**Kick-off: one-knob boost pedal for electric guitar**

Players want more level for a solo without bending down. We will make a small floor pedal that sits between guitar and amplifier: one press of the foot adds a preset boost, the next removes it, and the player can see at a glance which is on.

**Volume and price.** 20,000 a year, at a factory cost under 28 dollars. We make small audio equipment. Our assembly bench is short and works with hand tools, and dedicated tooling must pay for itself within two years' output.

**Size.** At most 125 × 75 × 60 mm and 500 g, with battery but without plugs.

**Use**
- A 500 N stamp on the foot control must do no lasting damage. A shoe must be able to press it home without landing on the knob.
- Dry indoor stages, with dust but no need to keep out liquid. It must not pick up hum from nearby transformers.
- The battery is changed with one screwdriver, without disturbing the controls.

**Sound**
- Boost adjustable from no more than 1.25 times to at least 18 times.
- Input impedance of at least 800 kΩ.
- With the boost off, the guitar must still be heard when there is no power.

**It must take**
- Two standard 6.35 mm plugs, 31 mm long with handles up to 18 mm across, both in at once. The guitar lead arrives on one side and the amplifier lead leaves on the opposite side.
- A 9 V 6LR61 battery of any make: up to 48.5 × 26.5 × 17.5 mm, some only 15.5 mm thick. It must last 100 hours with the boost on, and must not drain while the guitar is unplugged.
- A 9 V adapter with a 5.5 × 2.1 mm plug, centre negative, with a grip up to 11 mm across.

## Design

## What the foot and the leads demand

The stamp sets the structure: 500 N goes in at the foot control and out to the floor, and must not cross solder joints. The plugs set the width: two 31 mm plugs tip to tip need 62 mm between their shoulders. The battery sets the rest, because it is the largest thing inside. A life of 100 hours from 550 mAh allows 5.5 mA in all.

## Fitting plugs, battery and foot into 125 × 75 × 60

The controls stand in a row along the box: knob, jacks, lamp, footswitch, with the battery beyond.

| Question | Chosen | Alternative | Why it loses |
|---|---|---|---|
| Battery | On edge across the box, beyond the switch | Flat under the board | Only 7.25 mm is free below the solder pins. A 17.5 mm battery adds 10.25 mm, which makes the pedal 64 mm high against 60 |
| Jacks | On one axis, in opposite long walls | Staggered along the box | The box could be narrower, but battery and snap already need 51.5 mm inside; it also takes a second 18.2 mm station |
| Bypass | Latching three-pole footswitch | Relay held on by its coil | Lamp and amplifier take about 3.6 mA, which leaves 1.9 mA, too little for an ordinary signal relay |
| Wiring | Every control soldered to one board | Controls wired by hand | Some 20 joints per pedal, 400,000 a year, on a short bench |
| Box | Zinc casting | Aluminium casting | It is lighter, but the mass limit doesn't need that, and its hotter melt wears the die sooner |
| | | Plastic moulding | Needs a conductive coat against hum |

The box is 111 × 61 mm. Over the jack ferrules the width is 65.2 mm, so 65.2 − 2 × 31 = 3.2 mm remains between the plug tips. The jack bodies end 0.4 mm apart.

## Keeping the stamp off the board

The footswitch cap travels 3.5 mm and stops on its M12 bushing. From there the load passes through the outer nut and washer into the housing top, then down the walls to the lid, its four corner pads and their rubber soles.

The top is 2.4 mm thick. A rib 9 mm deep, 1.6 mm thick at its root, runs across the box between lamp and switch. At mid-span the rib alone has I ≈ 1.3 × 9³ / 12 = 79 mm⁴. A plain strip of the top 16 mm wide, clear of the switch hole, has 16 × 2.4³ / 12 = 18 mm⁴.

The switch is 23.5 mm off centre, so the nearer pads take most of the load: 500 × (42 + 23.5) / 84 = 390 N, or 195 N each. On about 93 mm² of sole that is 2.1 MPa.

Bare pads of coated metal can slide on a smooth stage, and the player can fall. Each pad therefore carries a rubber sole of 12 × 8 × 1.5 mm. It lies beside the lid screw, whose countersink comes within 0.3 mm of the pad's outer edges and leaves no room for rubber all round.

The cap stands 53.3 mm above the floor and the knob 46.5 mm. Pressed home, the cap is still 3.3 mm higher. Their edges are 40.6 mm apart. A 15 mm knob on a 15 mm shaft would leave only 0.3 mm, which tolerances and the sag of a sole can use up. The knob is therefore 12 mm high, and the potentiometer's shaft ends 13 mm from its seat.

## Getting a board with sideways jacks into a one-piece box

The potentiometer and switch bushings rise through the top, so the board enters from below. The jack noses therefore can't pass through the side walls. They span 53.4 mm and go between milled seats 54.5 mm apart. A 0.5 mm fibre washer then fills each gap, and a ferrule screwed in from outside clamps the jack. The wall leans 1.5° for draft, so each jack hole gets a square seat on both faces, 2.6 mm apart.

Potentiometer and switch must meet the top together. The potentiometer's bracket is 17.5 mm high. The switch matches it with case 14, cover 0.6, inner nut 2, lock washer 0.5 and a cast seat of 0.4 mm.

With a centre-negative plug the barrel is positive, and the box is grounded. The adapter hole is 12 mm, which leaves 3.25 mm round the 5.5 mm barrel and lets an 11 mm grip through to the socket.

## Holding batteries of different thickness

A foam pad 8 mm thick on the end wall presses the battery against the switch case. The gap is 4 mm with a 17.5 mm battery and 6 mm with a 15.5 mm one, so the foam is squeezed by 50% or 25%. At 10 to 15 kPa over 19 × 40 mm it pushes with about 8 to 11 N. An end stop leaves 53 mm for 51.5 mm of battery and snap.

## Boost and current

A non-inverting JFET op-amp stage has 56 kΩ feedback, and 2.7 kΩ plus a 500 kΩ potentiometer to ground. Gain is 1 + 56/502.7 = 1.11 at one end and 1 + 56/2.7 = 21.7 at the other. A reverse-log track spreads the boost over the turn. Two 2 MΩ resistors in parallel set the input at 1 MΩ. The red lamp takes (9 − 2) V / 2.2 kΩ = 3.2 mA and the op-amp about 0.4 mA. Op-amp, resistors and tracks aren't in the model yet and must be added before boards are ordered.

Battery minus runs through the ring contact of the input jack. A mono plug joins ring to sleeve, so pulling it switches the battery off.

## What 20,000 a year pays for

Two years' output is 40,000 sets, over which the dies and moulds must be paid back.

| Piece | Material | Process | What it asks of the shape |
|---|---|---|---|
| Housing | Zinc | Die cast; drilled, tapped and milled; tumbled, powder coated outside | 1.5° draft, 1.7 mm walls, parting at the rim |
| Lid | Zinc | Die cast with lip and countersinks; tumbled, powder coated outside | 5° draft on lip and holes |
| Knob | ABS | Moulded round its insert, then drilled | Drafted flutes, no side core |
| Knob insert | Aluminium 6061-T6 | Turned, knurled, reamed; cross hole drilled and tapped in the knob | Wall thick enough for the thread |
| Lamp bezel | PA6 | Moulded, with two slides for the barbs | Slots so the legs bend |
| Circuit board | FR4, 1.6 mm | Etched, machine placed, wave soldered | Every leaded part stands on one face |
| Battery pad | Polyurethane foam | Cut on a steel-rule die | Stock thickness, round corners |
| Insulating sheet | Polyester | Cut on a steel-rule die | Stock thickness, round corners |

Bought: footswitch, potentiometer, jacks with ferrules, DC socket, lamp and its nylon spacer, battery and snap, self-adhesive rubber soles, screws, nuts and washers.

## Order of assembly

1. Seat jacks, socket, potentiometer, switch, spacer and lamp on the board. Solder them in a pallet that holds bushings and noses in place, solder on the battery leads, then test the board.
2. Run the inner nut down on the switch and add the lock washer.
3. Snap the bezel into the housing and stick in the foam.
4. Bring board and housing together. Start the top nuts, slide in the fibre washers, screw in the ferrules, then tighten the nuts.
5. Fit the knob and tighten its set screw on the shaft's flat.
6. Press the snap onto the battery and lay it in, tilted at first to press back the foam.
7. Stick the sheet into the lid and the four soles under it, then fit the lid and drive four M3 screws.

Steps 2 to 7 need only hand tools; step 1 needs a board maker's soldering line.

## Check against the brief

| Target | Verdict |
|---|---|
| 125 × 75 × 60 mm | Met: 111 × 65.2 × 53.3 |
| 500 g | Met: about 440 g with battery |
| 500 N stamp | To be tested; the load path bypasses the board |
| Shoe clear of the knob | To be tested with soft shoes: nominally the cap is 6.8 mm above the knob when up and 3.3 mm pressed home. With 1 mm allowed for tolerances, 3.3 − 1 = 2.3 mm is left for the sag of a sole, or 2° of tilt over the 58 mm from cap to knob; if tilted shoes touch, the knob must be lower |
| Dry, dusty stages | To be tested: the lid's lip covers most of the seam, but dust can enter round the DC socket |
| Hum | To be tested beside a transformer; the potentiometer's bracket grounds the box on its bare inside, but thin zinc hardly stops a magnetic field, so the input tracks must enclose little area |
| Battery change | Met: four lid screws, no control disturbed |
| Boost 1.25 to 18 times | Met by calculation: 1.11 to 21.7 at the op-amp; the output's 470 Ω and 10 kΩ leave 20.8 at the top |
| Input 800 kΩ | Met by calculation: 1 MΩ |
| Heard without power | Met on paper: the switch contacts link input to output |
| State seen at a glance | To be tested under stage light: the red lamp gets 3.2 of its rated 20 mA |
| Both plugs, opposite sides | Met: 3.2 mm between tips; beside the adapter's grip an 18 mm handle has 18.5 − 9 − 5.5 = 4 mm |
| Any 6LR61 | Met for size: 1.5 mm end play for the largest with its snap. The hold on a thin one is open: see the foam below |
| 100 hours | To be tested; 550 / 3.6 ≈ 150 h |
| No drain unplugged | Met on paper by the ring contact |
| Adapter | Met: 12 mm hole for an 11 mm grip |
| 20,000 a year, 28 dollars, tooling paid back in two years | Not costed; parts, labour and tooling must be added up before the dies are ordered. The single board, the zinc castings and the absence of soldering in the box serve it |

Weak spots I accept:
- Clearing the battery's corner leaves 1.0 mm beside one housing thread and 0.7 mm beside two lid holes.
- The jack seats are thicker than the walls, so the casting cools unevenly there.
- The bezel holds only lightly until the lamp locks its legs.
- Soldered positions must be good to 0.05 mm, and the ferrule thread needs checking on a sample jack.
Two I don't accept untested. The largest battery squeezes the foam by half, which may tire it, and thinner foam would barely hold the thinnest battery. After long squeezing to 4 mm it must still press across 6 mm, or another foam must be chosen. And if the rubber soles slip, wear through or come unstuck, the pedal can slide from under the foot and the player can fall. Before release they must be tested for grip, wear and hold on the coated pads.

design.py (build123d, millimetres) builds the pieces and their assembly, and ends with product, the parts list, where each made piece names the folder of its shop programs. Its other words: bodies: what moves as one, the first standing still; joins: how the copies of a body hold; joints: a tree, each at 0 in the pose drawn; holds_by: the pair that keeps a setting, or hand, or load; stops: copies that meet at the end of a range; cables: drawn only; order: each copy with the way it comes from, and how far; show: about six seconds of the product at work; carries: the load of its use; yearly: how many are made in a year; spec: the ratings, loads, sizes and flows of such a product.

FILE: design.py
"""One-knob boost pedal for guitar: a die-cast box, and one board that hangs on its controls and jacks."""
from math import cos, radians, sin, tan

from build123d import *


# Box
length, width, housing_h, lid_h = 111, 61, 28.5, 5.5  # the lid with its soles
corner_r, edge_r, box_draft = 4, 2.5, 1.5
foot_w, foot_h, foot_edge_r, lid_edge_r = 21, 1.9, 0.6, 0.8
sole_l, sole_w, sole_t, sole_x = 12, 8, 1.5, 42  # rubber under each pad, beside the lid screw
wall, top_t, lid_t, inside_r = 1.7, 2.4, 1.6, 0.8
boss_r, boss_blend, foot_l = 3, 1.8, 10
rib_x, rib_l, rib_t, rib_h, battery_rib_h = 13.8, 52, 1.6, 9, 0.9
rib_draft, rib_runout, rib_r = 2, 60, 0.4
lip_t, lip_h, lip_play, lip_draft = 1.2, 1.5, 0.3, 5
screw_d, screw_pitch, screw_l, screw_head_d, screw_head_h = 3, 0.5, 10, 5.5, 1.65  # ISO 7046 M3 x 10
tap_drill, tap_depth, drill_depth, tap_mouth_d = 2.5, 7.5, 9.5, 3.2
screw_hole, countersink_d, screw_sunk = 3.4, 5.9, 0.3

# Places along the box, and the holes there
knob_x, jack_x, led_x, switch_x, jack_drop = -34.5, -3.5, 9, 23.5, 11.8
socket_x, socket_y = -22, 27.9  # behind the far wall
pot_hole, tab_hole, led_hole, switch_hole = 7.4, 3.4, 6.5, 12.4
jack_hole, jack_seat_d, jack_seat_depth = 9.5, 13, 0.65
socket_hole = 12  # an adapter plug's grip, up to 11 across, passes the wall and stops on the socket
jack_boss_w, jack_boss_t, jack_boss_flare, jack_wall, nose_seat_w = 19, 1.6, 8, 2.6, 23

# Knob
knob_gap, knob_h, dome_h, grip_d, knob_draft = 0.5, 12, 1.2, 20.5, 1  # low, to stay clear of a shoe
skirt_d, skirt_h, skirt_angle = 25.2, 0.8, 49
flutes, flute_r, flute_depth, flute_blend = 7, 7, 1, 1.5
pointer_w, pointer_depth = 0.8, 0.3
hollow_d, hollow_h, hollow_angle = 20, 4, 30
insert_d, spigot_d, spigot_h, insert_chamfer = 14, 11, 1.5, 0.3
insert_bore = 6.4  # for a 1/4 inch shaft
set_d, set_l, set_z, key_hole = 3, 6, 3.6, 3.2  # ISO 4026 M3 x 6

# Lamp, 5 mm, with its spacer and bezel
led_d, bezel_d, bezel_t = 5, 7.9, 0.5
led_h, led_flange_d, spacer_h, spacer_bore = 8.6, 5.8, 13, 3.2
barrel_d, bezel_bore, bezel_l, bezel_legs, bezel_slot = 6.3, 5.1, 5.4, 6, 1
barb_d, barb_start, barb_peak = 7.2, 2.25, 2.9

# Footswitch, M12 x 0.75
bush_d, fine_pitch, bush_proud, open_turns, keyway_w, keyway_depth = 12, 0.75, 7.9, 6, 2, 0.8
stem_d, cap_d, cap_rim_d, cap_h, stroke = 5.9, 9.1, 9.6, 7.9, 3.5
switch_nut_af, nut_t, switch_washer_d, washer_t = 14, 2, 16, 0.5
case_l, case_w, case_h, cover_t = 17, 18, 14, 0.6

# Potentiometer, 16 mm, M7 x 0.75, with a flatted 1/4 inch shaft and a steel bracket that stands on the board
pot_d, pot_h, pot_bush_d, pot_bush_h, pot_nut_af, pot_washer_d = 16.5, 9, 7, 6.5, 10, 12
tab_offset, leg_offset, leg_pitch, wafer_drop = 7.8, 16, 5, 3
bracket_span, bracket_w, bracket_t = 18, 6, 0.6
shaft_d, shaft_l, shaft_flat, flat_l, shaft_neck_d = 6.35, 13, 2.4, 5.5, 5

# Jacks for 6.35 mm plugs (IEC 60603-11) to the sizes of Neutrik NMJ6HCD2, and socket for a 5.5 x 2.1 plug (IEC 60130-10)
plug_bore, ferrule_af, ferrule_h, ferrule_turn, jack_washer_d = 6.4, 11, 2.5, 35, 12.8
lock_teeth, tooth_l, tooth_gap = 10, 1.3, 1.6
ferrule_d, ferrule_l, nose_thread_l = 9, 8.5, 5.5  # M9 x 0.75
jack_w, jack_l, jack_h, jack_axis = 18.2, 20.6, 15.7, 8.1
nose_d, nose_l, tail_d, tail_l, washer_play = 11.4, 3, 8.7, 2.9, 0.05
socket_w, socket_l, socket_h, socket_axis = 9, 14.4, 11, 6.5
socket_bore, socket_pin_d, socket_depth = 6.3, 2, 10

# Battery at the largest size of IEC 6LR61, its snap, and what beds it
battery_l, battery_w, battery_t = 46.4, 26.5, 17.5
stud_d, stud_h, stud_barb, stud_pitch = 5.8, 2.1, 0.35, 12.7
snap_l, snap_w, snap_t, bay_w = 26, 13, 3, 14
stop_x, stop_t, stop_h = 37, 1.2, 3.2  # an end stop that leaves 53 for battery and snap
scallop_d, scallop_cut, scallop_angle, scallop_h = 9.5, 0.5, 37, 25  # clears the battery's corner
pad_l, pad_w, pad_t, pad_z = 40, 19, 8, 17  # drawn free; batteries 15.5 to 17.5 thick squeeze it by 2 to 4
sheet_l, sheet_w, sheet_t, cut_r = 93, 52, 0.25, 2

# Board, and the pins of each part about that part's origin
board_x0, board_x1, board_w, board_t, board_r, pin_proud, pin_play = -47, 31.5, 53, 1.6, 2, 1.5, 0.4
switch_pins = {str(3 * i + k + 1): (4.8 * (i - 1), 5.3 * (1 - k)) for i in range(3) for k in range(3)}
pot_pins = {str(k + 2): (k * leg_pitch, -leg_offset) for k in (-1, 0, 1)}
bracket_pins = {"MP1": (-bracket_span / 2, 0), "MP2": (bracket_span / 2, 0)}
jack_rows, contacts = 16.23, {"S": 7, "R": 13.35, "T": 19.7}  # sleeve, ring and tip
input_pins = {name + end: (side * jack_rows / 2, y) for name, y in contacts.items() for end, side in (("", 1), ("N", -1))}
output_pins = {name: at for name, at in input_pins.items() if name[0] != "R"}
socket_pins = {"1": (0, 13.7), "2": (0, 7.7), "3": (4.7, 10.7)}  # centre, sleeve, switch
led_pins = {"1": (1.27, 0), "2": (-1.27, 0)}
lead_pads, lead_drill, relief_run, relief_d = [(13, 18), (13, 14.4)], 0.8, 6, 1.6  # battery leads

# Levels and faces that follow from these
top_z = lid_h + housing_h
ceiling_z = top_z - top_t
floor_z = foot_h + lid_t
jack_z = top_z - jack_drop
board_top = jack_z - jack_axis
board_z = board_top - board_t
socket_z = board_top + socket_axis
pot_seat = ceiling_z - board_top
bush_base = board_top + case_h - top_z
inner_nut_z = board_top + case_h + cover_t  # run down tight on the footswitch's cover
switch_seat_h = ceiling_z - inner_nut_z - nut_t - washer_t
knob_z = top_z + knob_gap
insert_z = knob_z + hollow_h
insert_h = ceiling_z + shaft_l - insert_z  # the shaft's end stops the knob at its height
battery_x = switch_x + (case_l + battery_t) / 2
battery_y = (stop_h - stud_h - snap_t) / 2
battery_z = floor_z + sheet_t + battery_w / 2
pad_x = length / 2 - wall - (pad_z - lid_h) * tan(radians(box_draft))
snap_y = battery_y + battery_l / 2 + stud_h
jack_seat_y = width / 2 - jack_seat_depth
nose_seat_y = jack_seat_y - jack_wall
nose_y = nose_seat_y - washer_t - washer_play  # the board goes in freely; a fibre washer then fills each gap
nose_seat_h = jack_z + jack_seat_d / 2 - lid_h
jack_seats = [Location((jack_x, side * jack_seat_y, jack_z - lid_h), (-90 * side, 0, 0)) for side in (-1, 1)]
screw_x, screw_y = length / 2 - corner_r, width / 2 - corner_r
screw_places = [(-screw_x, -screw_y), (screw_x, -screw_y), (screw_x, screw_y), (-screw_x, screw_y)]
scallop_run = boss_r - scallop_cut + scallop_d / 2
scallop_at = (screw_x - scallop_run * cos(radians(scallop_angle)), scallop_run * sin(radians(scallop_angle)) - screw_y)
top_holes = {"locating tab": (knob_x - tab_offset, tab_hole), "potentiometer": (knob_x, pot_hole),
             "lamp": (led_x, led_hole), "footswitch": (switch_x, switch_hole)}

# Parts soldered through the board: place in plan, pins, drill
mounts = {
    "Footswitch": (Pos(switch_x, 0), switch_pins, 1.5),
    "Potentiometer": (Pos(knob_x, 0), pot_pins | bracket_pins, 1.3),
    "Input jack": (Pos(jack_x, nose_y) * Rot(Z=180), input_pins, 1.4),  # opposite the output
    "Output jack": (Pos(jack_x, -nose_y), output_pins, 1.4),
    "DC socket": (Pos(socket_x, socket_y) * Rot(Z=180), socket_pins, 1.6),
    "LED": (Pos(led_x, 0), led_pins, 0.9),
}
UP = (Align.CENTER, Align.CENTER, Align.MIN)
DOWN = (Align.CENTER, Align.CENTER, Align.MAX)
BACK = (Align.CENTER, Align.MIN, Align.MIN)


def drafted(outline, height, angle, edge=0):
    """An outline extruded up or down from z = 0, with its sides leaning in and its far edge rounded."""
    with BuildPart() as body:
        extrude(outline, height)
        draft(body.faces().filter_by(Plane.XY, reverse=True), Plane.XY, angle if height > 0 else -angle)
        if edge:
            fillet(body.edges().group_by(Axis.Z)[-1 if height > 0 else 0], edge)
    return body.part


def domed(d, height, rise):
    """A cylinder whose top is a shallow dome."""
    with BuildPart() as body:
        with BuildSketch(Plane.XZ):
            with BuildLine():
                TangentArc((0, height), (d / 2, height - rise), tangent=(1, 0))
                Polyline((d / 2, height - rise), (d / 2, 0), (0, 0), (0, height))
            make_face()
        revolve()
    return body.part


def rim_outline():
    with BuildSketch() as outline:
        RectangleRounded(length, width, corner_r)
    return outline.sketch


def room_outline(inset=0):
    """The inside of the box at its rim, round the four corner bosses."""
    reach = 2 * (corner_r + boss_r)
    with BuildSketch() as outline:
        Rectangle(length - 2 * (wall + inset), width - 2 * (wall + inset))
        with GridLocations(length, width, 2, 2):
            RectangleRounded(reach, reach, boss_r - inset, mode=Mode.SUBTRACT)
        by_x, by_y = outline.vertices().group_by(Axis.X), outline.vertices().group_by(Axis.Y)
        fillet(by_x[0] + by_x[-1] + by_y[0] + by_y[-1], boss_blend)
    return outline.sketch


def housing_outside():
    return drafted(rim_outline(), housing_h, box_draft, edge_r)


def rib(height):
    """Hanging from z = 0; its ends run out short of the walls."""
    with BuildPart() as body:
        Box(rib_t, rib_l, height, align=DOWN)
        draft(body.faces().filter_by(Axis.X), Plane.XY, -rib_draft)
        draft(body.faces().filter_by(Axis.Y), Plane.XY, -rib_runout)
    return body.part


def housing_room():
    """The room inside, less seats for jacks and footswitch, a rib that bears the foot, and two that stop the battery."""
    low = jack_z - lid_h - jack_boss_w / 2
    wide = jack_boss_w / 2 + (housing_h - low) * tan(radians(jack_boss_flare))
    with BuildPart() as boss:
        with BuildSketch(Location((jack_x, width / 2 - wall + 0.1, 0), (90 + box_draft, 0, 0))):
            Polygon((-jack_boss_w / 2, low), (jack_boss_w / 2, low), (wide, housing_h), (-wide, housing_h), align=None)
        extrude(amount=jack_boss_t + 0.1, taper=50)
        mirror(about=Plane.XZ)
    with BuildSketch() as outline:
        add(room_outline())
        with Locations((stop_x, wall - width / 2)):
            SlotOverall(2 * stop_h, stop_t, rotation=90, mode=Mode.SUBTRACT)
        fillet(outline.vertices().sort_by_distance((stop_x, -width / 2))[:2], boss_blend)
    with BuildPart() as room:
        add(drafted(outline.sketch, housing_h - top_t, box_draft, inside_r))
        add(boss.part, mode=Mode.SUBTRACT)
        for x, height in ((rib_x, rib_h), (battery_x, battery_rib_h)):
            add(Pos(x, 0, housing_h - top_t) * rib(height), mode=Mode.SUBTRACT)
        fillet(room.faces().sort_by(Axis.Z)[-1].inner_wires().edges(), rib_r)
        with Locations((switch_x, 0, housing_h - top_t)):
            Cone(switch_washer_d / 2, switch_washer_d / 2 + switch_seat_h, switch_seat_h, align=DOWN, mode=Mode.SUBTRACT)
    return room.part


def make_housing():
    """Open below; the rim is z = 0. Each jack is clamped between two square seats in the leaning wall."""
    with BuildPart() as housing:
        add(housing_outside())
        add(housing_room(), mode=Mode.SUBTRACT)
        for x, d in top_holes.values():
            with Locations((x, 0, housing_h)):
                Hole(d / 2)
        with Locations((jack_x, 0)):
            Box(nose_seat_w, 2 * nose_seat_y, nose_seat_h, align=UP, mode=Mode.SUBTRACT)
        with Locations(scallop_at):
            Cylinder(scallop_d / 2, scallop_h, align=UP, mode=Mode.SUBTRACT)
        with Locations(*jack_seats):
            Cylinder(jack_seat_d / 2, wall, align=UP, mode=Mode.SUBTRACT)
            Hole(jack_hole / 2, 2 * wall)
        with Locations(Plane((socket_x, width / 2, socket_z - lid_h), z_dir=(0, 1, 0))):
            Hole(socket_hole / 2, 2 * wall)
        with Locations(*[Plane((x, y, 0), z_dir=(0, 0, -1)) for x, y in screw_places]):
            Hole(tap_drill / 2, drill_depth)
            CounterSinkHole(screw_d / 2, tap_mouth_d / 2, tap_depth, 90)
    return housing.part


def make_lid():
    """A shallow tray on four corner pads, with a lip along each wall; the seam is z = 0. It fits either way round."""
    lip_inset = wall + lip_play + lip_t / 2
    lip_short = 2 * (corner_r + boss_r + boss_blend + lip_play)
    recess = screw_sunk + screw_head_h - (countersink_d - screw_d) / 2
    with BuildSketch() as bays:  # room for the battery's snap, at both ends
        with GridLocations(2 * battery_x, 0, 2, 1):
            RectangleRounded(bay_w, width - 2 * wall, boss_blend)
    with BuildSketch() as scallops:  # room for the battery's corner, likewise
        with PolarLocations(0, 2), Locations(scallop_at):
            Circle(scallop_d / 2 + 0.1)
    with BuildSketch() as feet:
        with GridLocations(length - foot_w, width - foot_l, 2, 2):
            RectangleRounded(foot_w, foot_l, corner_r)
    with BuildPart() as lid:
        add(drafted(rim_outline(), foot_h - lid_h, box_draft, lid_edge_r))
        for foot in feet.faces():
            add(drafted(foot, sole_t - lid_h, box_draft, foot_edge_r))
        add(drafted(room_outline(lip_play + lip_t), floor_z - lid_h, lip_draft, inside_r), mode=Mode.SUBTRACT)
        for bay in bays.faces() + scallops.faces():
            add(drafted(bay, floor_z - lid_h, lip_draft, inside_r), mode=Mode.SUBTRACT)
        with BuildSketch():
            with GridLocations(0, width - 2 * lip_inset, 1, 2):
                Rectangle(2 * (battery_x - lip_play) - bay_w, lip_t)
            with GridLocations(length - 2 * lip_inset, 0, 2, 1):
                Rectangle(lip_t, width - lip_short)
        extrude(amount=lip_h, taper=lip_draft)
        with Locations(*[(x, y, sole_t - lid_h) for x, y in screw_places]):
            for d, depth in ((countersink_d, recess), (screw_hole, lid_h - sole_t)):
                Cone(d / 2 + depth * tan(radians(lip_draft)), d / 2, depth, align=UP, mode=Mode.SUBTRACT)
            with Locations((0, 0, recess)):
                Cone(countersink_d / 2, 0, countersink_d / 2, align=UP, mode=Mode.SUBTRACT)
    return lid.part


def knob_outside():
    """Skirt, fluted grip and dome; the pointer groove runs toward -x, and a flute lies opposite."""
    dome = domed(grip_d + 0.2, knob_h, dome_h)
    with BuildPart() as pointer:
        with BuildSketch(Plane.XY.offset(knob_h + pointer_depth)):
            Rectangle(grip_d, pointer_w, align=(Align.MAX, Align.CENTER))
        extrude(amount=-2 * dome_h, taper=3)
        add(Pos(Z=-pointer_depth) * dome, mode=Mode.SUBTRACT)
    with BuildSketch() as grip:
        Circle(grip_d / 2)
        with PolarLocations(grip_d / 2 - flute_depth + flute_r, flutes):
            Circle(flute_r, mode=Mode.SUBTRACT)
        fillet(grip.vertices(), flute_blend)
    with BuildPart() as knob:
        add(drafted(grip.sketch, knob_h + 1, knob_draft))
        add(dome, mode=Mode.INTERSECT)
        Cylinder(skirt_d / 2, skirt_h, align=UP)
        with Locations((0, 0, skirt_h)):
            Cone(skirt_d / 2, skirt_d / 4, skirt_d / 4 * tan(radians(skirt_angle)), align=UP)
        add(pointer.part, mode=Mode.SUBTRACT)
    return knob.part


def knob_hollow():
    """The room under the skirt for the potentiometer's nut."""
    with BuildSketch() as mouth:
        Circle(hollow_d / 2)
    return drafted(mouth.sketch, hollow_h, hollow_angle, inside_r)


def insert_outside():
    """A knurled body, and a spigot that the plastic closes round."""
    with BuildPart() as outside:
        with Locations((0, 0, spigot_h)):
            Cylinder(insert_d / 2, insert_h - spigot_h, align=UP)  # the knurl is drawn smooth
        chamfer(outside.edges().group_by(Axis.Z)[0], insert_chamfer)
        Cylinder(spigot_d / 2, spigot_h, align=UP)
    return outside.part


def insert_hole(bore=insert_bore):
    """The bore for the shaft, with its lead-in."""
    with BuildPart() as hole:
        Cylinder(bore / 2, insert_h, align=UP)
        Cone(bore / 2 + insert_chamfer, bore / 2, insert_chamfer, align=UP)
    return hole.part


def cross_hole(d):
    """For the set screw; after moulding it is drilled through knob and insert together, and tapped in the insert."""
    with BuildPart() as hole:
        with BuildSketch(Plane.YZ):
            with Locations((0, set_z)):
                Circle(d / 2)
        extrude(amount=grip_d)
    return hole.part


def make_knob():
    with BuildPart() as knob:
        add(knob_outside())
        add(knob_hollow(), mode=Mode.SUBTRACT)
        add(Pos(Z=hollow_h) * insert_outside(), mode=Mode.SUBTRACT)
        add(Pos(Z=hollow_h) * cross_hole(key_hole), mode=Mode.SUBTRACT)
    return knob.part


def make_knob_insert():
    with BuildPart() as insert:
        add(insert_outside())
        add(insert_hole(), mode=Mode.SUBTRACT)
        add(cross_hole(set_d), mode=Mode.SUBTRACT)
    return insert.part


def bezel_outside():
    """Flange, barrel and barb; the flange's underside is z = 0."""
    with BuildPart() as outside:
        with BuildSketch(Plane.XZ):
            Polygon((0, bezel_t), (0, -bezel_l), (barrel_d / 2 - 0.1, -bezel_l), (barb_d / 2, -barb_peak),
                    (barrel_d / 2, -barb_start), (barrel_d / 2, 0), (bezel_d / 2, 0), (bezel_d / 2, bezel_t), align=None)
        revolve()
        fillet(outside.edges().group_by(Axis.Z)[-1], bezel_t / 2)
    return outside.part


def make_bezel():
    """Barbed legs snap behind the top, and their ramps take up its thickness; the lamp then keeps them spread."""
    with BuildPart() as bezel:
        add(bezel_outside())
        Hole(bezel_bore / 2)
        with BuildSketch(*[Plane.XZ.rotated((0, 0, 360 * k / bezel_legs)) for k in range(bezel_legs)]):
            with Locations((0, -bezel_l)):
                RectangleRounded(bezel_slot, 2 * bezel_l, 0.3)
        extrude(amount=bezel_d, mode=Mode.SUBTRACT)
    return bezel.part


def make_circuit_board():
    with BuildPart() as board:
        with BuildSketch():
            with Locations(((board_x0 + board_x1) / 2, 0)):
                RectangleRounded(board_x1 - board_x0, board_w, board_r)
            for place, places, drill in mounts.values():
                with Locations(*[place * Pos(*at) for at in places.values()]):
                    Circle(drill / 2, mode=Mode.SUBTRACT)
            with Locations(*lead_pads):
                Circle(lead_drill / 2, mode=Mode.SUBTRACT)
                with Locations((relief_run, 0)):
                    Circle(relief_d / 2, mode=Mode.SUBTRACT)
        extrude(amount=board_t)
    return board.part


def die_cut(x, y, thickness):
    with BuildPart() as piece:
        with BuildSketch():
            RectangleRounded(x, y, cut_r)
        extrude(amount=thickness)
    return piece.part


def make_battery_pad():
    """Soft open-cell polyurethane, 10 to 15 kPa as squeezed: from the end wall it presses the battery with about 10 N."""
    return die_cut(pad_w, pad_l, pad_t)


def make_insulating_sheet():
    return die_cut(sheet_l, sheet_w, sheet_t)


# Bought parts

def make_sole():
    return die_cut(sole_l, sole_w, sole_t)


def make_washer(d, thread_d):
    with BuildPart() as washer:
        Cylinder(d / 2, washer_t, align=UP)
        Hole(thread_d / 2 + 0.1)
    return washer.part


def make_lock_washer(d, thread_d):
    """With inner teeth, as pressed flat."""
    with BuildPart() as washer:
        add(make_washer(d, thread_d))
        with PolarLocations(thread_d / 2, lock_teeth):
            Box(2 * tooth_l, tooth_gap, 4 * washer_t, mode=Mode.SUBTRACT)
    return washer.part


def make_nut(af, thread_d):
    with BuildPart() as nut:
        Cylinder(0.58 * af, nut_t, align=UP)
        chamfer(nut.edges().filter_by(GeomType.CIRCLE), 0.5)
        with BuildSketch():
            RegularPolygon(af / 2, 6, major_radius=False)
        extrude(amount=nut_t, mode=Mode.INTERSECT)
        Hole(thread_d / 2)
    return nut.part


def make_lid_screw():
    rim = screw_head_h - (screw_head_d - screw_d) / 2
    with BuildPart() as screw:
        Cylinder(screw_d / 2, screw_l, align=DOWN)
        chamfer(screw.edges().group_by(Axis.Z)[0], 0.3)
        Cylinder(screw_head_d / 2, rim, align=DOWN)
        with Locations((0, 0, -rim)):
            Cone(0, screw_head_d / 2, screw_head_d / 2, align=DOWN)
        with BuildSketch(Plane.XZ, Plane.YZ):
            Polygon((-1.5, 0), (-0.4, -1.8), (0.4, -1.8), (1.5, 0), align=None)
        extrude(amount=0.3, both=True, mode=Mode.SUBTRACT)
    return screw.part


def make_set_screw():
    with BuildPart() as screw:
        Cylinder(set_d / 2, set_l, align=DOWN)
        chamfer(screw.edges().group_by(Axis.Z)[0], 0.35)
        with BuildSketch():
            RegularPolygon(set_d / 4, 6, major_radius=False)
        extrude(amount=-2, mode=Mode.SUBTRACT)
    return screw.part


def pins(name, top=0):
    """A part's solder pins, from the level top down through the board, whose face is z = 0."""
    _, places, drill = mounts[name]
    with BuildPart() as part:
        with BuildSketch(Plane.XY.offset(top)):
            with Locations(*places.values()):
                Circle((drill - pin_play) / 2)  # flat and square pins are drawn round
        extrude(amount=-top - board_t - pin_proud)
    return part.part


def make_footswitch():
    """The contact case, standing on the board."""
    with BuildPart() as case:
        Box(case_l, case_w, case_h, align=UP)
        add(pins("Footswitch"))
    return case.part

def make_footswitch_bushing():
    """Cover and threaded bushing with its keyway; the housing's top is z = 0."""
    with BuildPart() as bushing:
        with Locations((0, 0, bush_base)):
            Box(case_l, case_w, cover_t, align=UP)
            Cylinder(bush_d / 2, bush_proud - bush_base, align=UP)
        chamfer(bushing.edges().group_by(Axis.Z)[-1], keyway_depth)
        with BuildSketch(Plane.XZ):  # the turns above the nut are rings
            with Locations(*[(bush_d / 2, washer_t + nut_t + (k + 0.5) * fine_pitch) for k in range(open_turns)]):
                Polygon((0, -0.3), (0, 0.3), (-0.45, 0), align=None)
        revolve(mode=Mode.SUBTRACT)
        with Locations((0, -bush_d / 2, bush_base + cover_t)):
            Box(keyway_w, 2 * keyway_depth, bush_proud - bush_base, align=UP, mode=Mode.SUBTRACT)
        with Locations((0, 0, bush_proud)):
            Hole(stem_d / 2 + 0.05, bush_proud + stroke + 0.5)
    return bushing.part

def make_footswitch_plunger():
    """The cap's underside is z = 0; it stops on the bushing."""
    with BuildPart() as plunger:
        add(Pos(Z=cap_h - 1.1) * domed(cap_rim_d, 1.1, 0.5))
        fillet(plunger.faces().filter_by(GeomType.CYLINDER).edges().filter_by(GeomType.CIRCLE), 0.2)
        Cylinder(cap_d / 2, cap_h - 1, align=UP)
        chamfer(plunger.edges().group_by(Axis.Z)[0], 0.15)
        Cylinder(stem_d / 2, stroke + bush_proud, align=DOWN)
    return plunger.part


def make_potentiometer():
    """Bracket, can, bushing, locating tab, wafer and long legs; the board's face is z = 0.

    The bracket is soldered to ground, and the nut clamps it to the bare inside of the top: this grounds the box.
    """
    with BuildPart() as pot:
        Box(bracket_span + bracket_t, bracket_w, pot_seat, align=UP)
        Box(bracket_span - bracket_t, bracket_w, pot_seat - bracket_t, align=UP, mode=Mode.SUBTRACT)
        with Locations((0, 0, pot_seat)):
            Cylinder(pot_d / 2, pot_h, align=DOWN)
            Cylinder(pot_bush_d / 2, pot_bush_h, align=UP)
            Cylinder(shaft_neck_d / 2 + 0.03, pot_bush_h, align=UP, mode=Mode.SUBTRACT)
        with Locations((-tab_offset, 0, pot_seat)):
            Box(1.2, 2.6, 4)
        with Locations((0, -leg_offset - 1, pot_seat - wafer_drop)):
            Box(3 * leg_pitch, leg_offset, 1.2, align=BACK)
        add(pins("Potentiometer", pot_seat - wafer_drop))
    return pot.part


def make_potentiometer_shaft():
    """The bushing's end is z = 0."""
    proud = shaft_l - pot_bush_h
    with BuildPart() as shaft:
        Cylinder(shaft_d / 2, proud, align=UP)
        chamfer(shaft.edges().group_by(Axis.Z)[-1], 0.4)
        Cylinder(shaft_neck_d / 2, pot_bush_h - 0.2, align=DOWN)
        with Locations((shaft_flat + shaft_d / 2, 0, proud)):
            Box(shaft_d, shaft_d, flat_l, align=DOWN, mode=Mode.SUBTRACT)
    return shaft.part


def make_jack(name):
    """Standing on the board; the tapped nose ends at y = 0 and looks toward -y."""
    overall = nose_l + jack_l + tail_l
    with BuildPart() as jack:
        with Locations((0, nose_l, 0)):
            Box(jack_w, jack_l, jack_h, align=BACK)
        with Locations(Plane((0, 0, jack_axis), z_dir=(0, 1, 0))):
            Cylinder(nose_d / 2, nose_l, align=UP)
            Cylinder(tail_d / 2, overall, align=UP)
            Cylinder(ferrule_d / 2, nose_thread_l, align=UP, mode=Mode.SUBTRACT)
            Cylinder(plug_bore / 2, overall, align=UP, mode=Mode.SUBTRACT)
        add(pins(name))
    return jack.part


def make_jack_ferrule():
    """The jack's mouth: a plug passes through the threaded sleeve and stops on the domed hexagon. It bears at z = 0."""
    with BuildPart() as ferrule:
        with BuildSketch():
            RegularPolygon(ferrule_af / 2, 6, major_radius=False, rotation=ferrule_turn)
        extrude(amount=ferrule_h + 1)
        add(domed(jack_washer_d, ferrule_h, 1), mode=Mode.INTERSECT)
        Cylinder(ferrule_d / 2, ferrule_l, align=DOWN)
        Hole(plug_bore / 2)
    return ferrule.part


def make_dc_socket():
    """Standing on the board; the mouth is at y = 0 and looks toward -y."""
    with BuildPart() as socket:
        Box(socket_w, socket_l / 4, socket_h, align=BACK)
        Box(socket_w, socket_l, socket_axis, align=BACK)
        with Locations(Plane((0, 0, socket_axis), z_dir=(0, 1, 0))):
            Cylinder(socket_w / 2 - 0.5, socket_l, align=UP)
            Cylinder(socket_bore / 2, socket_depth, align=UP, mode=Mode.SUBTRACT)
            with Locations((0, 0, 1)):
                Cylinder(socket_pin_d / 2, socket_depth, align=UP)
        add(pins("DC socket", socket_axis / 2))
    return socket.part


def make_led():
    """Its flange sits on the spacer; the board's face is z = 0."""
    with BuildPart() as led:
        with Locations((0, 0, spacer_h)):
            Cylinder(led_flange_d / 2, 1, align=UP)
            Cylinder(led_d / 2, led_h - led_d / 2, align=UP)
        with Locations((0, 0, spacer_h + led_h - led_d / 2)):
            Sphere(led_d / 2)
        add(pins("LED", spacer_h))
    return led.part


def make_spacer():
    """It sets the lamp's height, and takes a push on the dome to the board."""
    with BuildPart() as spacer:
        Cylinder(led_d / 2, spacer_h, align=UP)
        Hole(spacer_bore / 2)
    return spacer.part


def press_studs():
    """A stud and a socket, standing on z = 0."""
    with BuildPart() as pair:
        with Locations((0, -stud_pitch / 2)):
            Cone(stud_d / 2 - stud_barb, stud_d / 2, stud_h, align=UP)
        with Locations((0, stud_pitch / 2)):
            Cylinder(stud_d / 2 + 0.5, stud_h, align=UP)
            Cone(stud_d / 2, stud_d / 2 - stud_barb, stud_h, align=UP, mode=Mode.SUBTRACT)
    return pair.part


def make_battery():
    """About the middle of its case, with the terminals toward +y."""
    with BuildPart() as battery:
        with BuildSketch(Plane.XZ):
            RectangleRounded(battery_t, battery_w, 2)
        extrude(amount=battery_l / 2, both=True)
        add(Location((0, battery_l / 2, 0), (-90, 0, 0)) * press_studs())
    return battery.part


def make_battery_snap():
    with BuildPart() as snap:
        with BuildSketch():
            SlotOverall(snap_l, snap_w, rotation=90)
        extrude(amount=-snap_t)
        add(press_studs())
    return snap.part


def thread(male, d, start, end, pitch=fine_pitch):
    return {"male": male, "d": d, "pitch": pitch, "from": start, "to": end}


def battery_lead(colour, pad, z):
    """From the snap in a slack loop under the board, up through its relief hole, and down into its pad."""
    x, y = pad
    way = [([battery_x - snap_w / 2, snap_y + snap_t / 2, z + 3], [-1, 0, 0]),
           ([x + 15, 10, z], [0, -1, 0]),
           ([x + 8, -15, z], [-1, 0, 0]),
           ([x + 2, 2, z], [0, 1, 0]),
           ([x + relief_run, y, board_z - 1], [0, 0, 1]),
           ([x + relief_run, y, board_top + 0.5], [0, 0, 1]),
           ([x + relief_run / 2, y, board_top + 3.5], [-1, 0, 0]),
           ([x, y, board_top], [0, 0, -1])]
    return {"d": 1.2, "finish": f"{colour} plastic", "through": [["frame", *stop] for stop in way]}


if __name__ == "__main__":
    screw = make_lid_screw()
    sole = make_sole()
    switch_nut = make_nut(switch_nut_af, bush_d)
    jack_washer = make_lock_washer(jack_washer_d, ferrule_d)
    fibre_washer = make_washer(jack_washer_d, ferrule_d)
    ferrule = make_jack_ferrule()
    on_board = {name: Pos(Z=board_top) * mount[0] for name, mount in mounts.items()}
    on_walls = [Pos(Z=lid_h) * seat for seat in jack_seats]
    assembly = Compound(children=[
        Location((0, 0, lid_h)) * make_housing(),  # Housing-1
        Location((0, 0, lid_h)) * make_lid(),  # Lid-1
        *[Location((x, y, sole_t + screw_sunk), (180, 0, 0)) * screw for x, y in screw_places],  # Lid screw
        *[Location((i * sole_x, j * (width - foot_l) / 2, 0)) * sole for i in (-1, 1) for j in (-1, 1)],  # Sole
        Location((0, 0, floor_z)) * make_insulating_sheet(),  # Insulating sheet-1
        Location((0, 0, board_z)) * make_circuit_board(),  # Circuit board-1
        on_board["Footswitch"] * make_footswitch(),  # Footswitch-1
        Location((switch_x, 0, top_z)) * make_footswitch_bushing(),  # Footswitch bushing-1
        Location((switch_x, 0, top_z + bush_proud + stroke)) * make_footswitch_plunger(),  # Footswitch plunger-1
        Location((switch_x, 0, inner_nut_z)) * switch_nut,  # Footswitch nut-1
        Location((switch_x, 0, inner_nut_z + nut_t)) * make_lock_washer(switch_washer_d, bush_d),  # Lock washer-1
        Location((switch_x, 0, top_z)) * make_washer(switch_washer_d, bush_d),  # Footswitch washer-1
        Location((switch_x, 0, top_z + washer_t)) * switch_nut,  # Footswitch nut-2
        on_board["Potentiometer"] * make_potentiometer(),  # Potentiometer-1
        Location((knob_x, 0, ceiling_z + pot_bush_h)) * make_potentiometer_shaft(),  # Potentiometer shaft-1
        Location((knob_x, 0, top_z)) * make_washer(pot_washer_d, pot_bush_d),  # Potentiometer washer-1
        Location((knob_x, 0, top_z + washer_t)) * make_nut(pot_nut_af, pot_bush_d),  # Potentiometer nut-1
        Location((knob_x, 0, knob_z)) * make_knob(),  # Knob-1
        Location((knob_x, 0, insert_z)) * make_knob_insert(),  # Knob insert-1
        Location((knob_x + shaft_flat + set_l, 0, insert_z + set_z), (0, 90, 0)) * make_set_screw(),  # Set screw-1
        on_board["Output jack"] * make_jack("Output jack"),  # Output jack-1
        on_board["Input jack"] * make_jack("Input jack"),  # Input jack-1
        *[place * Pos(Z=-jack_wall - washer_t) * fibre_washer for place in on_walls],  # Fibre washer
        *[place * jack_washer for place in on_walls],  # Jack washer
        *[place * Pos(Z=washer_t) * ferrule for place in on_walls],  # Jack ferrule
        on_board["DC socket"] * make_dc_socket(),  # DC socket-1
        on_board["LED"] * make_spacer(),  # Spacer-1
        on_board["LED"] * make_led(),  # LED-1
        Location((led_x, 0, top_z)) * make_bezel(),  # Bezel-1
        Location((battery_x, battery_y, battery_z)) * make_battery(),  # Battery-1
        Location((battery_x, snap_y, battery_z), (90, 0, 0)) * make_battery_snap(),  # Battery snap-1
        Location((pad_x, 0, pad_z), (0, -90 - box_draft, 0)) * make_battery_pad(),  # Battery pad-1
    ])

footswitch = "latching 3PDT footswitch, M12 x 0.75 bushing, PCB pins"
potentiometer = "potentiometer 16 mm, 500 k reverse log, 300 degrees, 6.35 mm flatted shaft ending 13 mm from the seat, on a PCB bracket"
jack_body = {"material": "PA6", "finish": "black plastic", "grams": 6,
             "threads": [thread(False, ferrule_d, [0, 0, jack_axis], [0, nose_thread_l, jack_axis])]}
cream = "#f3e9d9 paint"
above, below = [0, 0, 1], [0, 0, -1]
half_sweep, stamp_newtons = 150, 500

product = {
    "name": "Guitar boost effects pedal",
    "yearly": 20000,
    "pieces": {
        "Housing": {"folder": "housing", "material": "zinc", "finish": cream, "inside": "zinc"},
        "Lid": {"folder": "lid", "material": "zinc", "finish": cream, "inside": "zinc"},
        "Knob": {"folder": "knob", "material": "ABS", "finish": "black plastic"},
        "Knob insert": {"folder": "knob_insert", "material": "aluminium 6061-T6", "finish": "aluminium"},
        "Bezel": {"folder": "bezel", "material": "PA6", "finish": "black plastic"},
        "Circuit board": {"folder": "circuit_board", "material": "FR4", "finish": "green plastic"},
        "Battery pad": {"folder": "battery_pad", "material": "foam", "finish": "dark grey foam"},
        "Insulating sheet": {"folder": "insulating_sheet", "material": "PET", "finish": "white plastic"},
        "Lid screw": {"bought": "countersunk cross-recess screw ISO 7046 M3x10", "material": "steel", "finish": "zinc steel",
                      "threads": [thread(True, screw_d, [0, 0, -screw_head_h], [0, 0, -screw_l], screw_pitch)]},
        "Set screw": {"bought": "ISO4026 M3x6"},
        "Sole": {"bought": "self-adhesive rubber pad 12 x 8 x 1.5, 70 Shore A", "material": "rubber", "finish": "black plastic",
                 "grams": 0.17},
        "Footswitch": {"bought": footswitch, "material": "PA6", "finish": "blue plastic", "grams": 6},
        "Footswitch bushing": {"bought": footswitch, "material": "brass", "finish": "nickel", "grams": 10,
                               "threads": [thread(True, bush_d, [0, 0, bush_base + cover_t], [0, 0, bush_proud])]},
        "Footswitch plunger": {"bought": footswitch, "material": "brass", "finish": "nickel", "grams": 6},
        "Footswitch nut": {"bought": "panel nut M12 x 0.75, 14 across flats", "material": "brass", "finish": "nickel",
                           "threads": [thread(False, bush_d, [0, 0, 0], [0, 0, nut_t])]},
        "Footswitch washer": {"bought": "panel washer 12.2 x 16 x 0.5", "material": "steel", "finish": "nickel"},
        "Lock washer": {"bought": "internal-tooth lock washer 12.2 x 16 x 0.5", "material": "spring steel", "finish": "zinc steel"},
        "Potentiometer": {"bought": potentiometer, "finish": "zinc steel", "grams": 8,
                          "threads": [thread(True, pot_bush_d, [0, 0, pot_seat], [0, 0, pot_seat + pot_bush_h])]},
        "Potentiometer shaft": {"bought": potentiometer, "material": "aluminium", "finish": "aluminium", "grams": 1},
        "Potentiometer nut": {"bought": "panel nut M7 x 0.75, 10 across flats", "material": "steel", "finish": "zinc steel",
                              "threads": [thread(False, pot_bush_d, [0, 0, 0], [0, 0, nut_t])]},
        "Potentiometer washer": {"bought": "panel washer 7.2 x 12 x 0.5", "material": "steel", "finish": "zinc steel"},
        "Input jack": {"bought": "6.35 mm stereo PCB jack NMJ6HCD2", **jack_body},
        "Output jack": {"bought": "6.35 mm mono PCB jack NMJ4HCD2", **jack_body},
        "Jack ferrule": {"bought": "hexagon jack ferrule M9 x 0.75, 11 across flats", "material": "brass", "finish": "chrome",
                         "threads": [thread(True, ferrule_d, [0, 0, 0], [0, 0, -ferrule_l])]},
        "Jack washer": {"bought": "internal-tooth lock washer 9.2 x 12.8 x 0.5", "material": "spring steel", "finish": "zinc steel"},
        "Fibre washer": {"bought": "fibre washer 9.2 x 12.8 x 0.5", "material": "vulcanised fibre", "finish": "black plastic",
                         "grams": 0.04},
        "DC socket": {"bought": "switched PCB DC socket 5.5 x 2.1", "material": "PBT-GF30", "finish": "black plastic", "grams": 2},
        "LED": {"bought": "red 5 mm LED lamp, 2 V 20 mA, long leads", "material": "epoxy", "finish": "#6a1020 plastic", "grams": 0.3},
        "Spacer": {"bought": "round nylon spacer 3.2 x 5 x 13", "material": "PA6", "finish": "white plastic"},
        "Battery": {"bought": "9 V alkaline battery 6LR61, 550 mAh", "finish": "dark grey paint", "grams": 46},
        "Battery snap": {"bought": "9 V battery snap with leads", "material": "PVC", "finish": "black plastic", "grams": 2},
    },
    "bodies": {
        "frame": ["Housing-1"],
        "knob": ["Potentiometer shaft-1", "Knob insert-1", "Knob-1", "Set screw-1"],
        "plunger": ["Footswitch plunger-1"],
    },
    "joins": [
        *[[f"{name}-1", "Circuit board-1", "solder"] for name in mounts],
        ["Knob-1", "Knob insert-1", "overmould"],
        ["Bezel-1", "Housing-1", "snap"],  # light until the lamp is in and locks the legs
        ["Battery pad-1", "Housing-1", "glue"],  # by its self-adhesive back
        ["Insulating sheet-1", "Lid-1", "glue"],  # by its self-adhesive back
        *[[f"Sole-{k}", "Lid-1", "glue"] for k in range(1, 5)],  # likewise
        ["Battery snap-1", "Battery-1", "snap"],
    ],
    # The potentiometer has its own friction and end stops, the footswitch its own return spring and latch.
    "joints": [
        {"name": "gain", "type": "hinge", "on": "frame", "moves": "knob", "at": [knob_x, 0, top_z], "axis": below,
         "range": [-half_sweep, half_sweep], "holds_by": ["Potentiometer-1", "Potentiometer shaft-1"]},
        {"name": "stomp", "type": "slide", "on": "frame", "moves": "plunger", "at": [switch_x, 0, top_z + bush_proud],
         "axis": below, "range": [0, stroke]},
    ],
    "stops": [{"joint": "stomp", "at": stroke, "between": ["Footswitch plunger-1", "Footswitch bushing-1"]}],
    "cables": [battery_lead("red", lead_pads[0], lid_h + 1), battery_lead("black", lead_pads[1], lid_h + 2.5)],
    "order": [
        {"put": ["Housing-1"]},
        {"put": ["Bezel-1"], "from": above, "travel": 10},
        {"put": ["Battery pad-1"], "path": [[-2, 0, 0], [0, 0, -35]]},
        # Each part sits on the board. A pallet holds bushings and noses in place to 0.05 while the wave solders them,
        # and the finished board is tested before it goes in.
        {"group": "board", "steps": [
            {"put": ["Circuit board-1"]},
            {"put": ["Input jack-1", "Output jack-1", "DC socket-1", "Spacer-1"], "from": above, "travel": 15},
            {"put": ["LED-1"], "from": above, "travel": 25},
            {"put": ["Potentiometer-1", "Potentiometer shaft-1"], "from": above, "travel": 30},
            {"put": ["Footswitch-1", "Footswitch bushing-1", "Footswitch plunger-1"], "from": above, "travel": 40},
            {"put": ["Footswitch nut-1"], "from": above, "travel": 30},
            {"put": ["Lock washer-1"], "from": above, "travel": 30}]},
        {"put": ["@board"], "from": below, "travel": 55},
        {"put": ["Footswitch washer-1", "Potentiometer washer-1"], "from": above, "travel": 25},
        {"put": ["Footswitch nut-2", "Potentiometer nut-1"], "from": above, "travel": 25},  # tightened after the ferrules
        {"put": ["Fibre washer-1", "Fibre washer-2"], "from": below, "travel": 30},  # the seat's end stops each at its hole
        {"put": ["Jack washer-1"], "from": [0, -1, 0], "travel": 10},
        {"put": ["Jack ferrule-1"], "from": [0, -1, 0], "travel": 15},
        {"put": ["Jack washer-2"], "from": [0, 1, 0], "travel": 10},
        {"put": ["Jack ferrule-2"], "from": [0, 1, 0], "travel": 15},
        # The knob is not put on its insert but moulded round it; both are drilled for the screw afterwards
        {"group": "knob", "steps": [{"put": ["Knob insert-1"]}, {"put": ["Knob-1"], "from": above, "travel": 20}]},
        {"put": ["@knob"], "from": above, "travel": 25},
        {"put": ["Set screw-1"], "from": [1, 0, 0], "travel": 12},
        # The snap hangs on its leads, which are soldered to the board before that goes in
        {"group": "battery", "steps": [{"put": ["Battery-1"]}, {"put": ["Battery snap-1"], "from": [0, 1, 0], "travel": 8}]},
        {"put": ["@battery"], "from": below, "travel": 35},  # tilted at first, to press the foam back
        {"group": "lid", "steps": [
            {"put": ["Lid-1"]},
            {"put": ["Insulating sheet-1"], "from": above, "travel": 10},
            {"put": [f"Sole-{k}" for k in range(1, 5)], "from": below, "travel": 10}]},
        {"put": ["@lid"], "from": below, "travel": 15},
        {"put": [f"Lid screw-{k}" for k in range(1, 5)], "from": below, "travel": 15},
    ],
    "show": [
        {"move": {"stomp": stroke}, "seconds": 0.8}, {"light": True, "seconds": 0.5}, {"move": {"stomp": 0}, "seconds": 0.5},
        {"move": {"gain": -half_sweep}, "seconds": 1}, {"move": {"gain": half_sweep}, "seconds": 2},
        {"move": {"stomp": stroke}, "seconds": 0.5}, {"light": False, "seconds": 0.3}, {"move": {"stomp": 0}, "seconds": 0.4},
    ],
    "carries": [{"on": ["Footswitch bushing-1"], "newtons": stamp_newtons}],  # through the cap at its stop
    # The width is over the ferrules, and the mass includes the battery.
    "spec": {"volts": 9, "size": [length, 65, 53], "grams": 440,
             "work": [{"drive": "stomp", "by": "foot", "out": "stomp", "travel": stroke},
                      {"drive": "gain", "by": "finger", "out": "gain", "travel": 2 * half_sweep}],
             "loads": [{"joint": "stomp", "newtons": stamp_newtons}]},
}
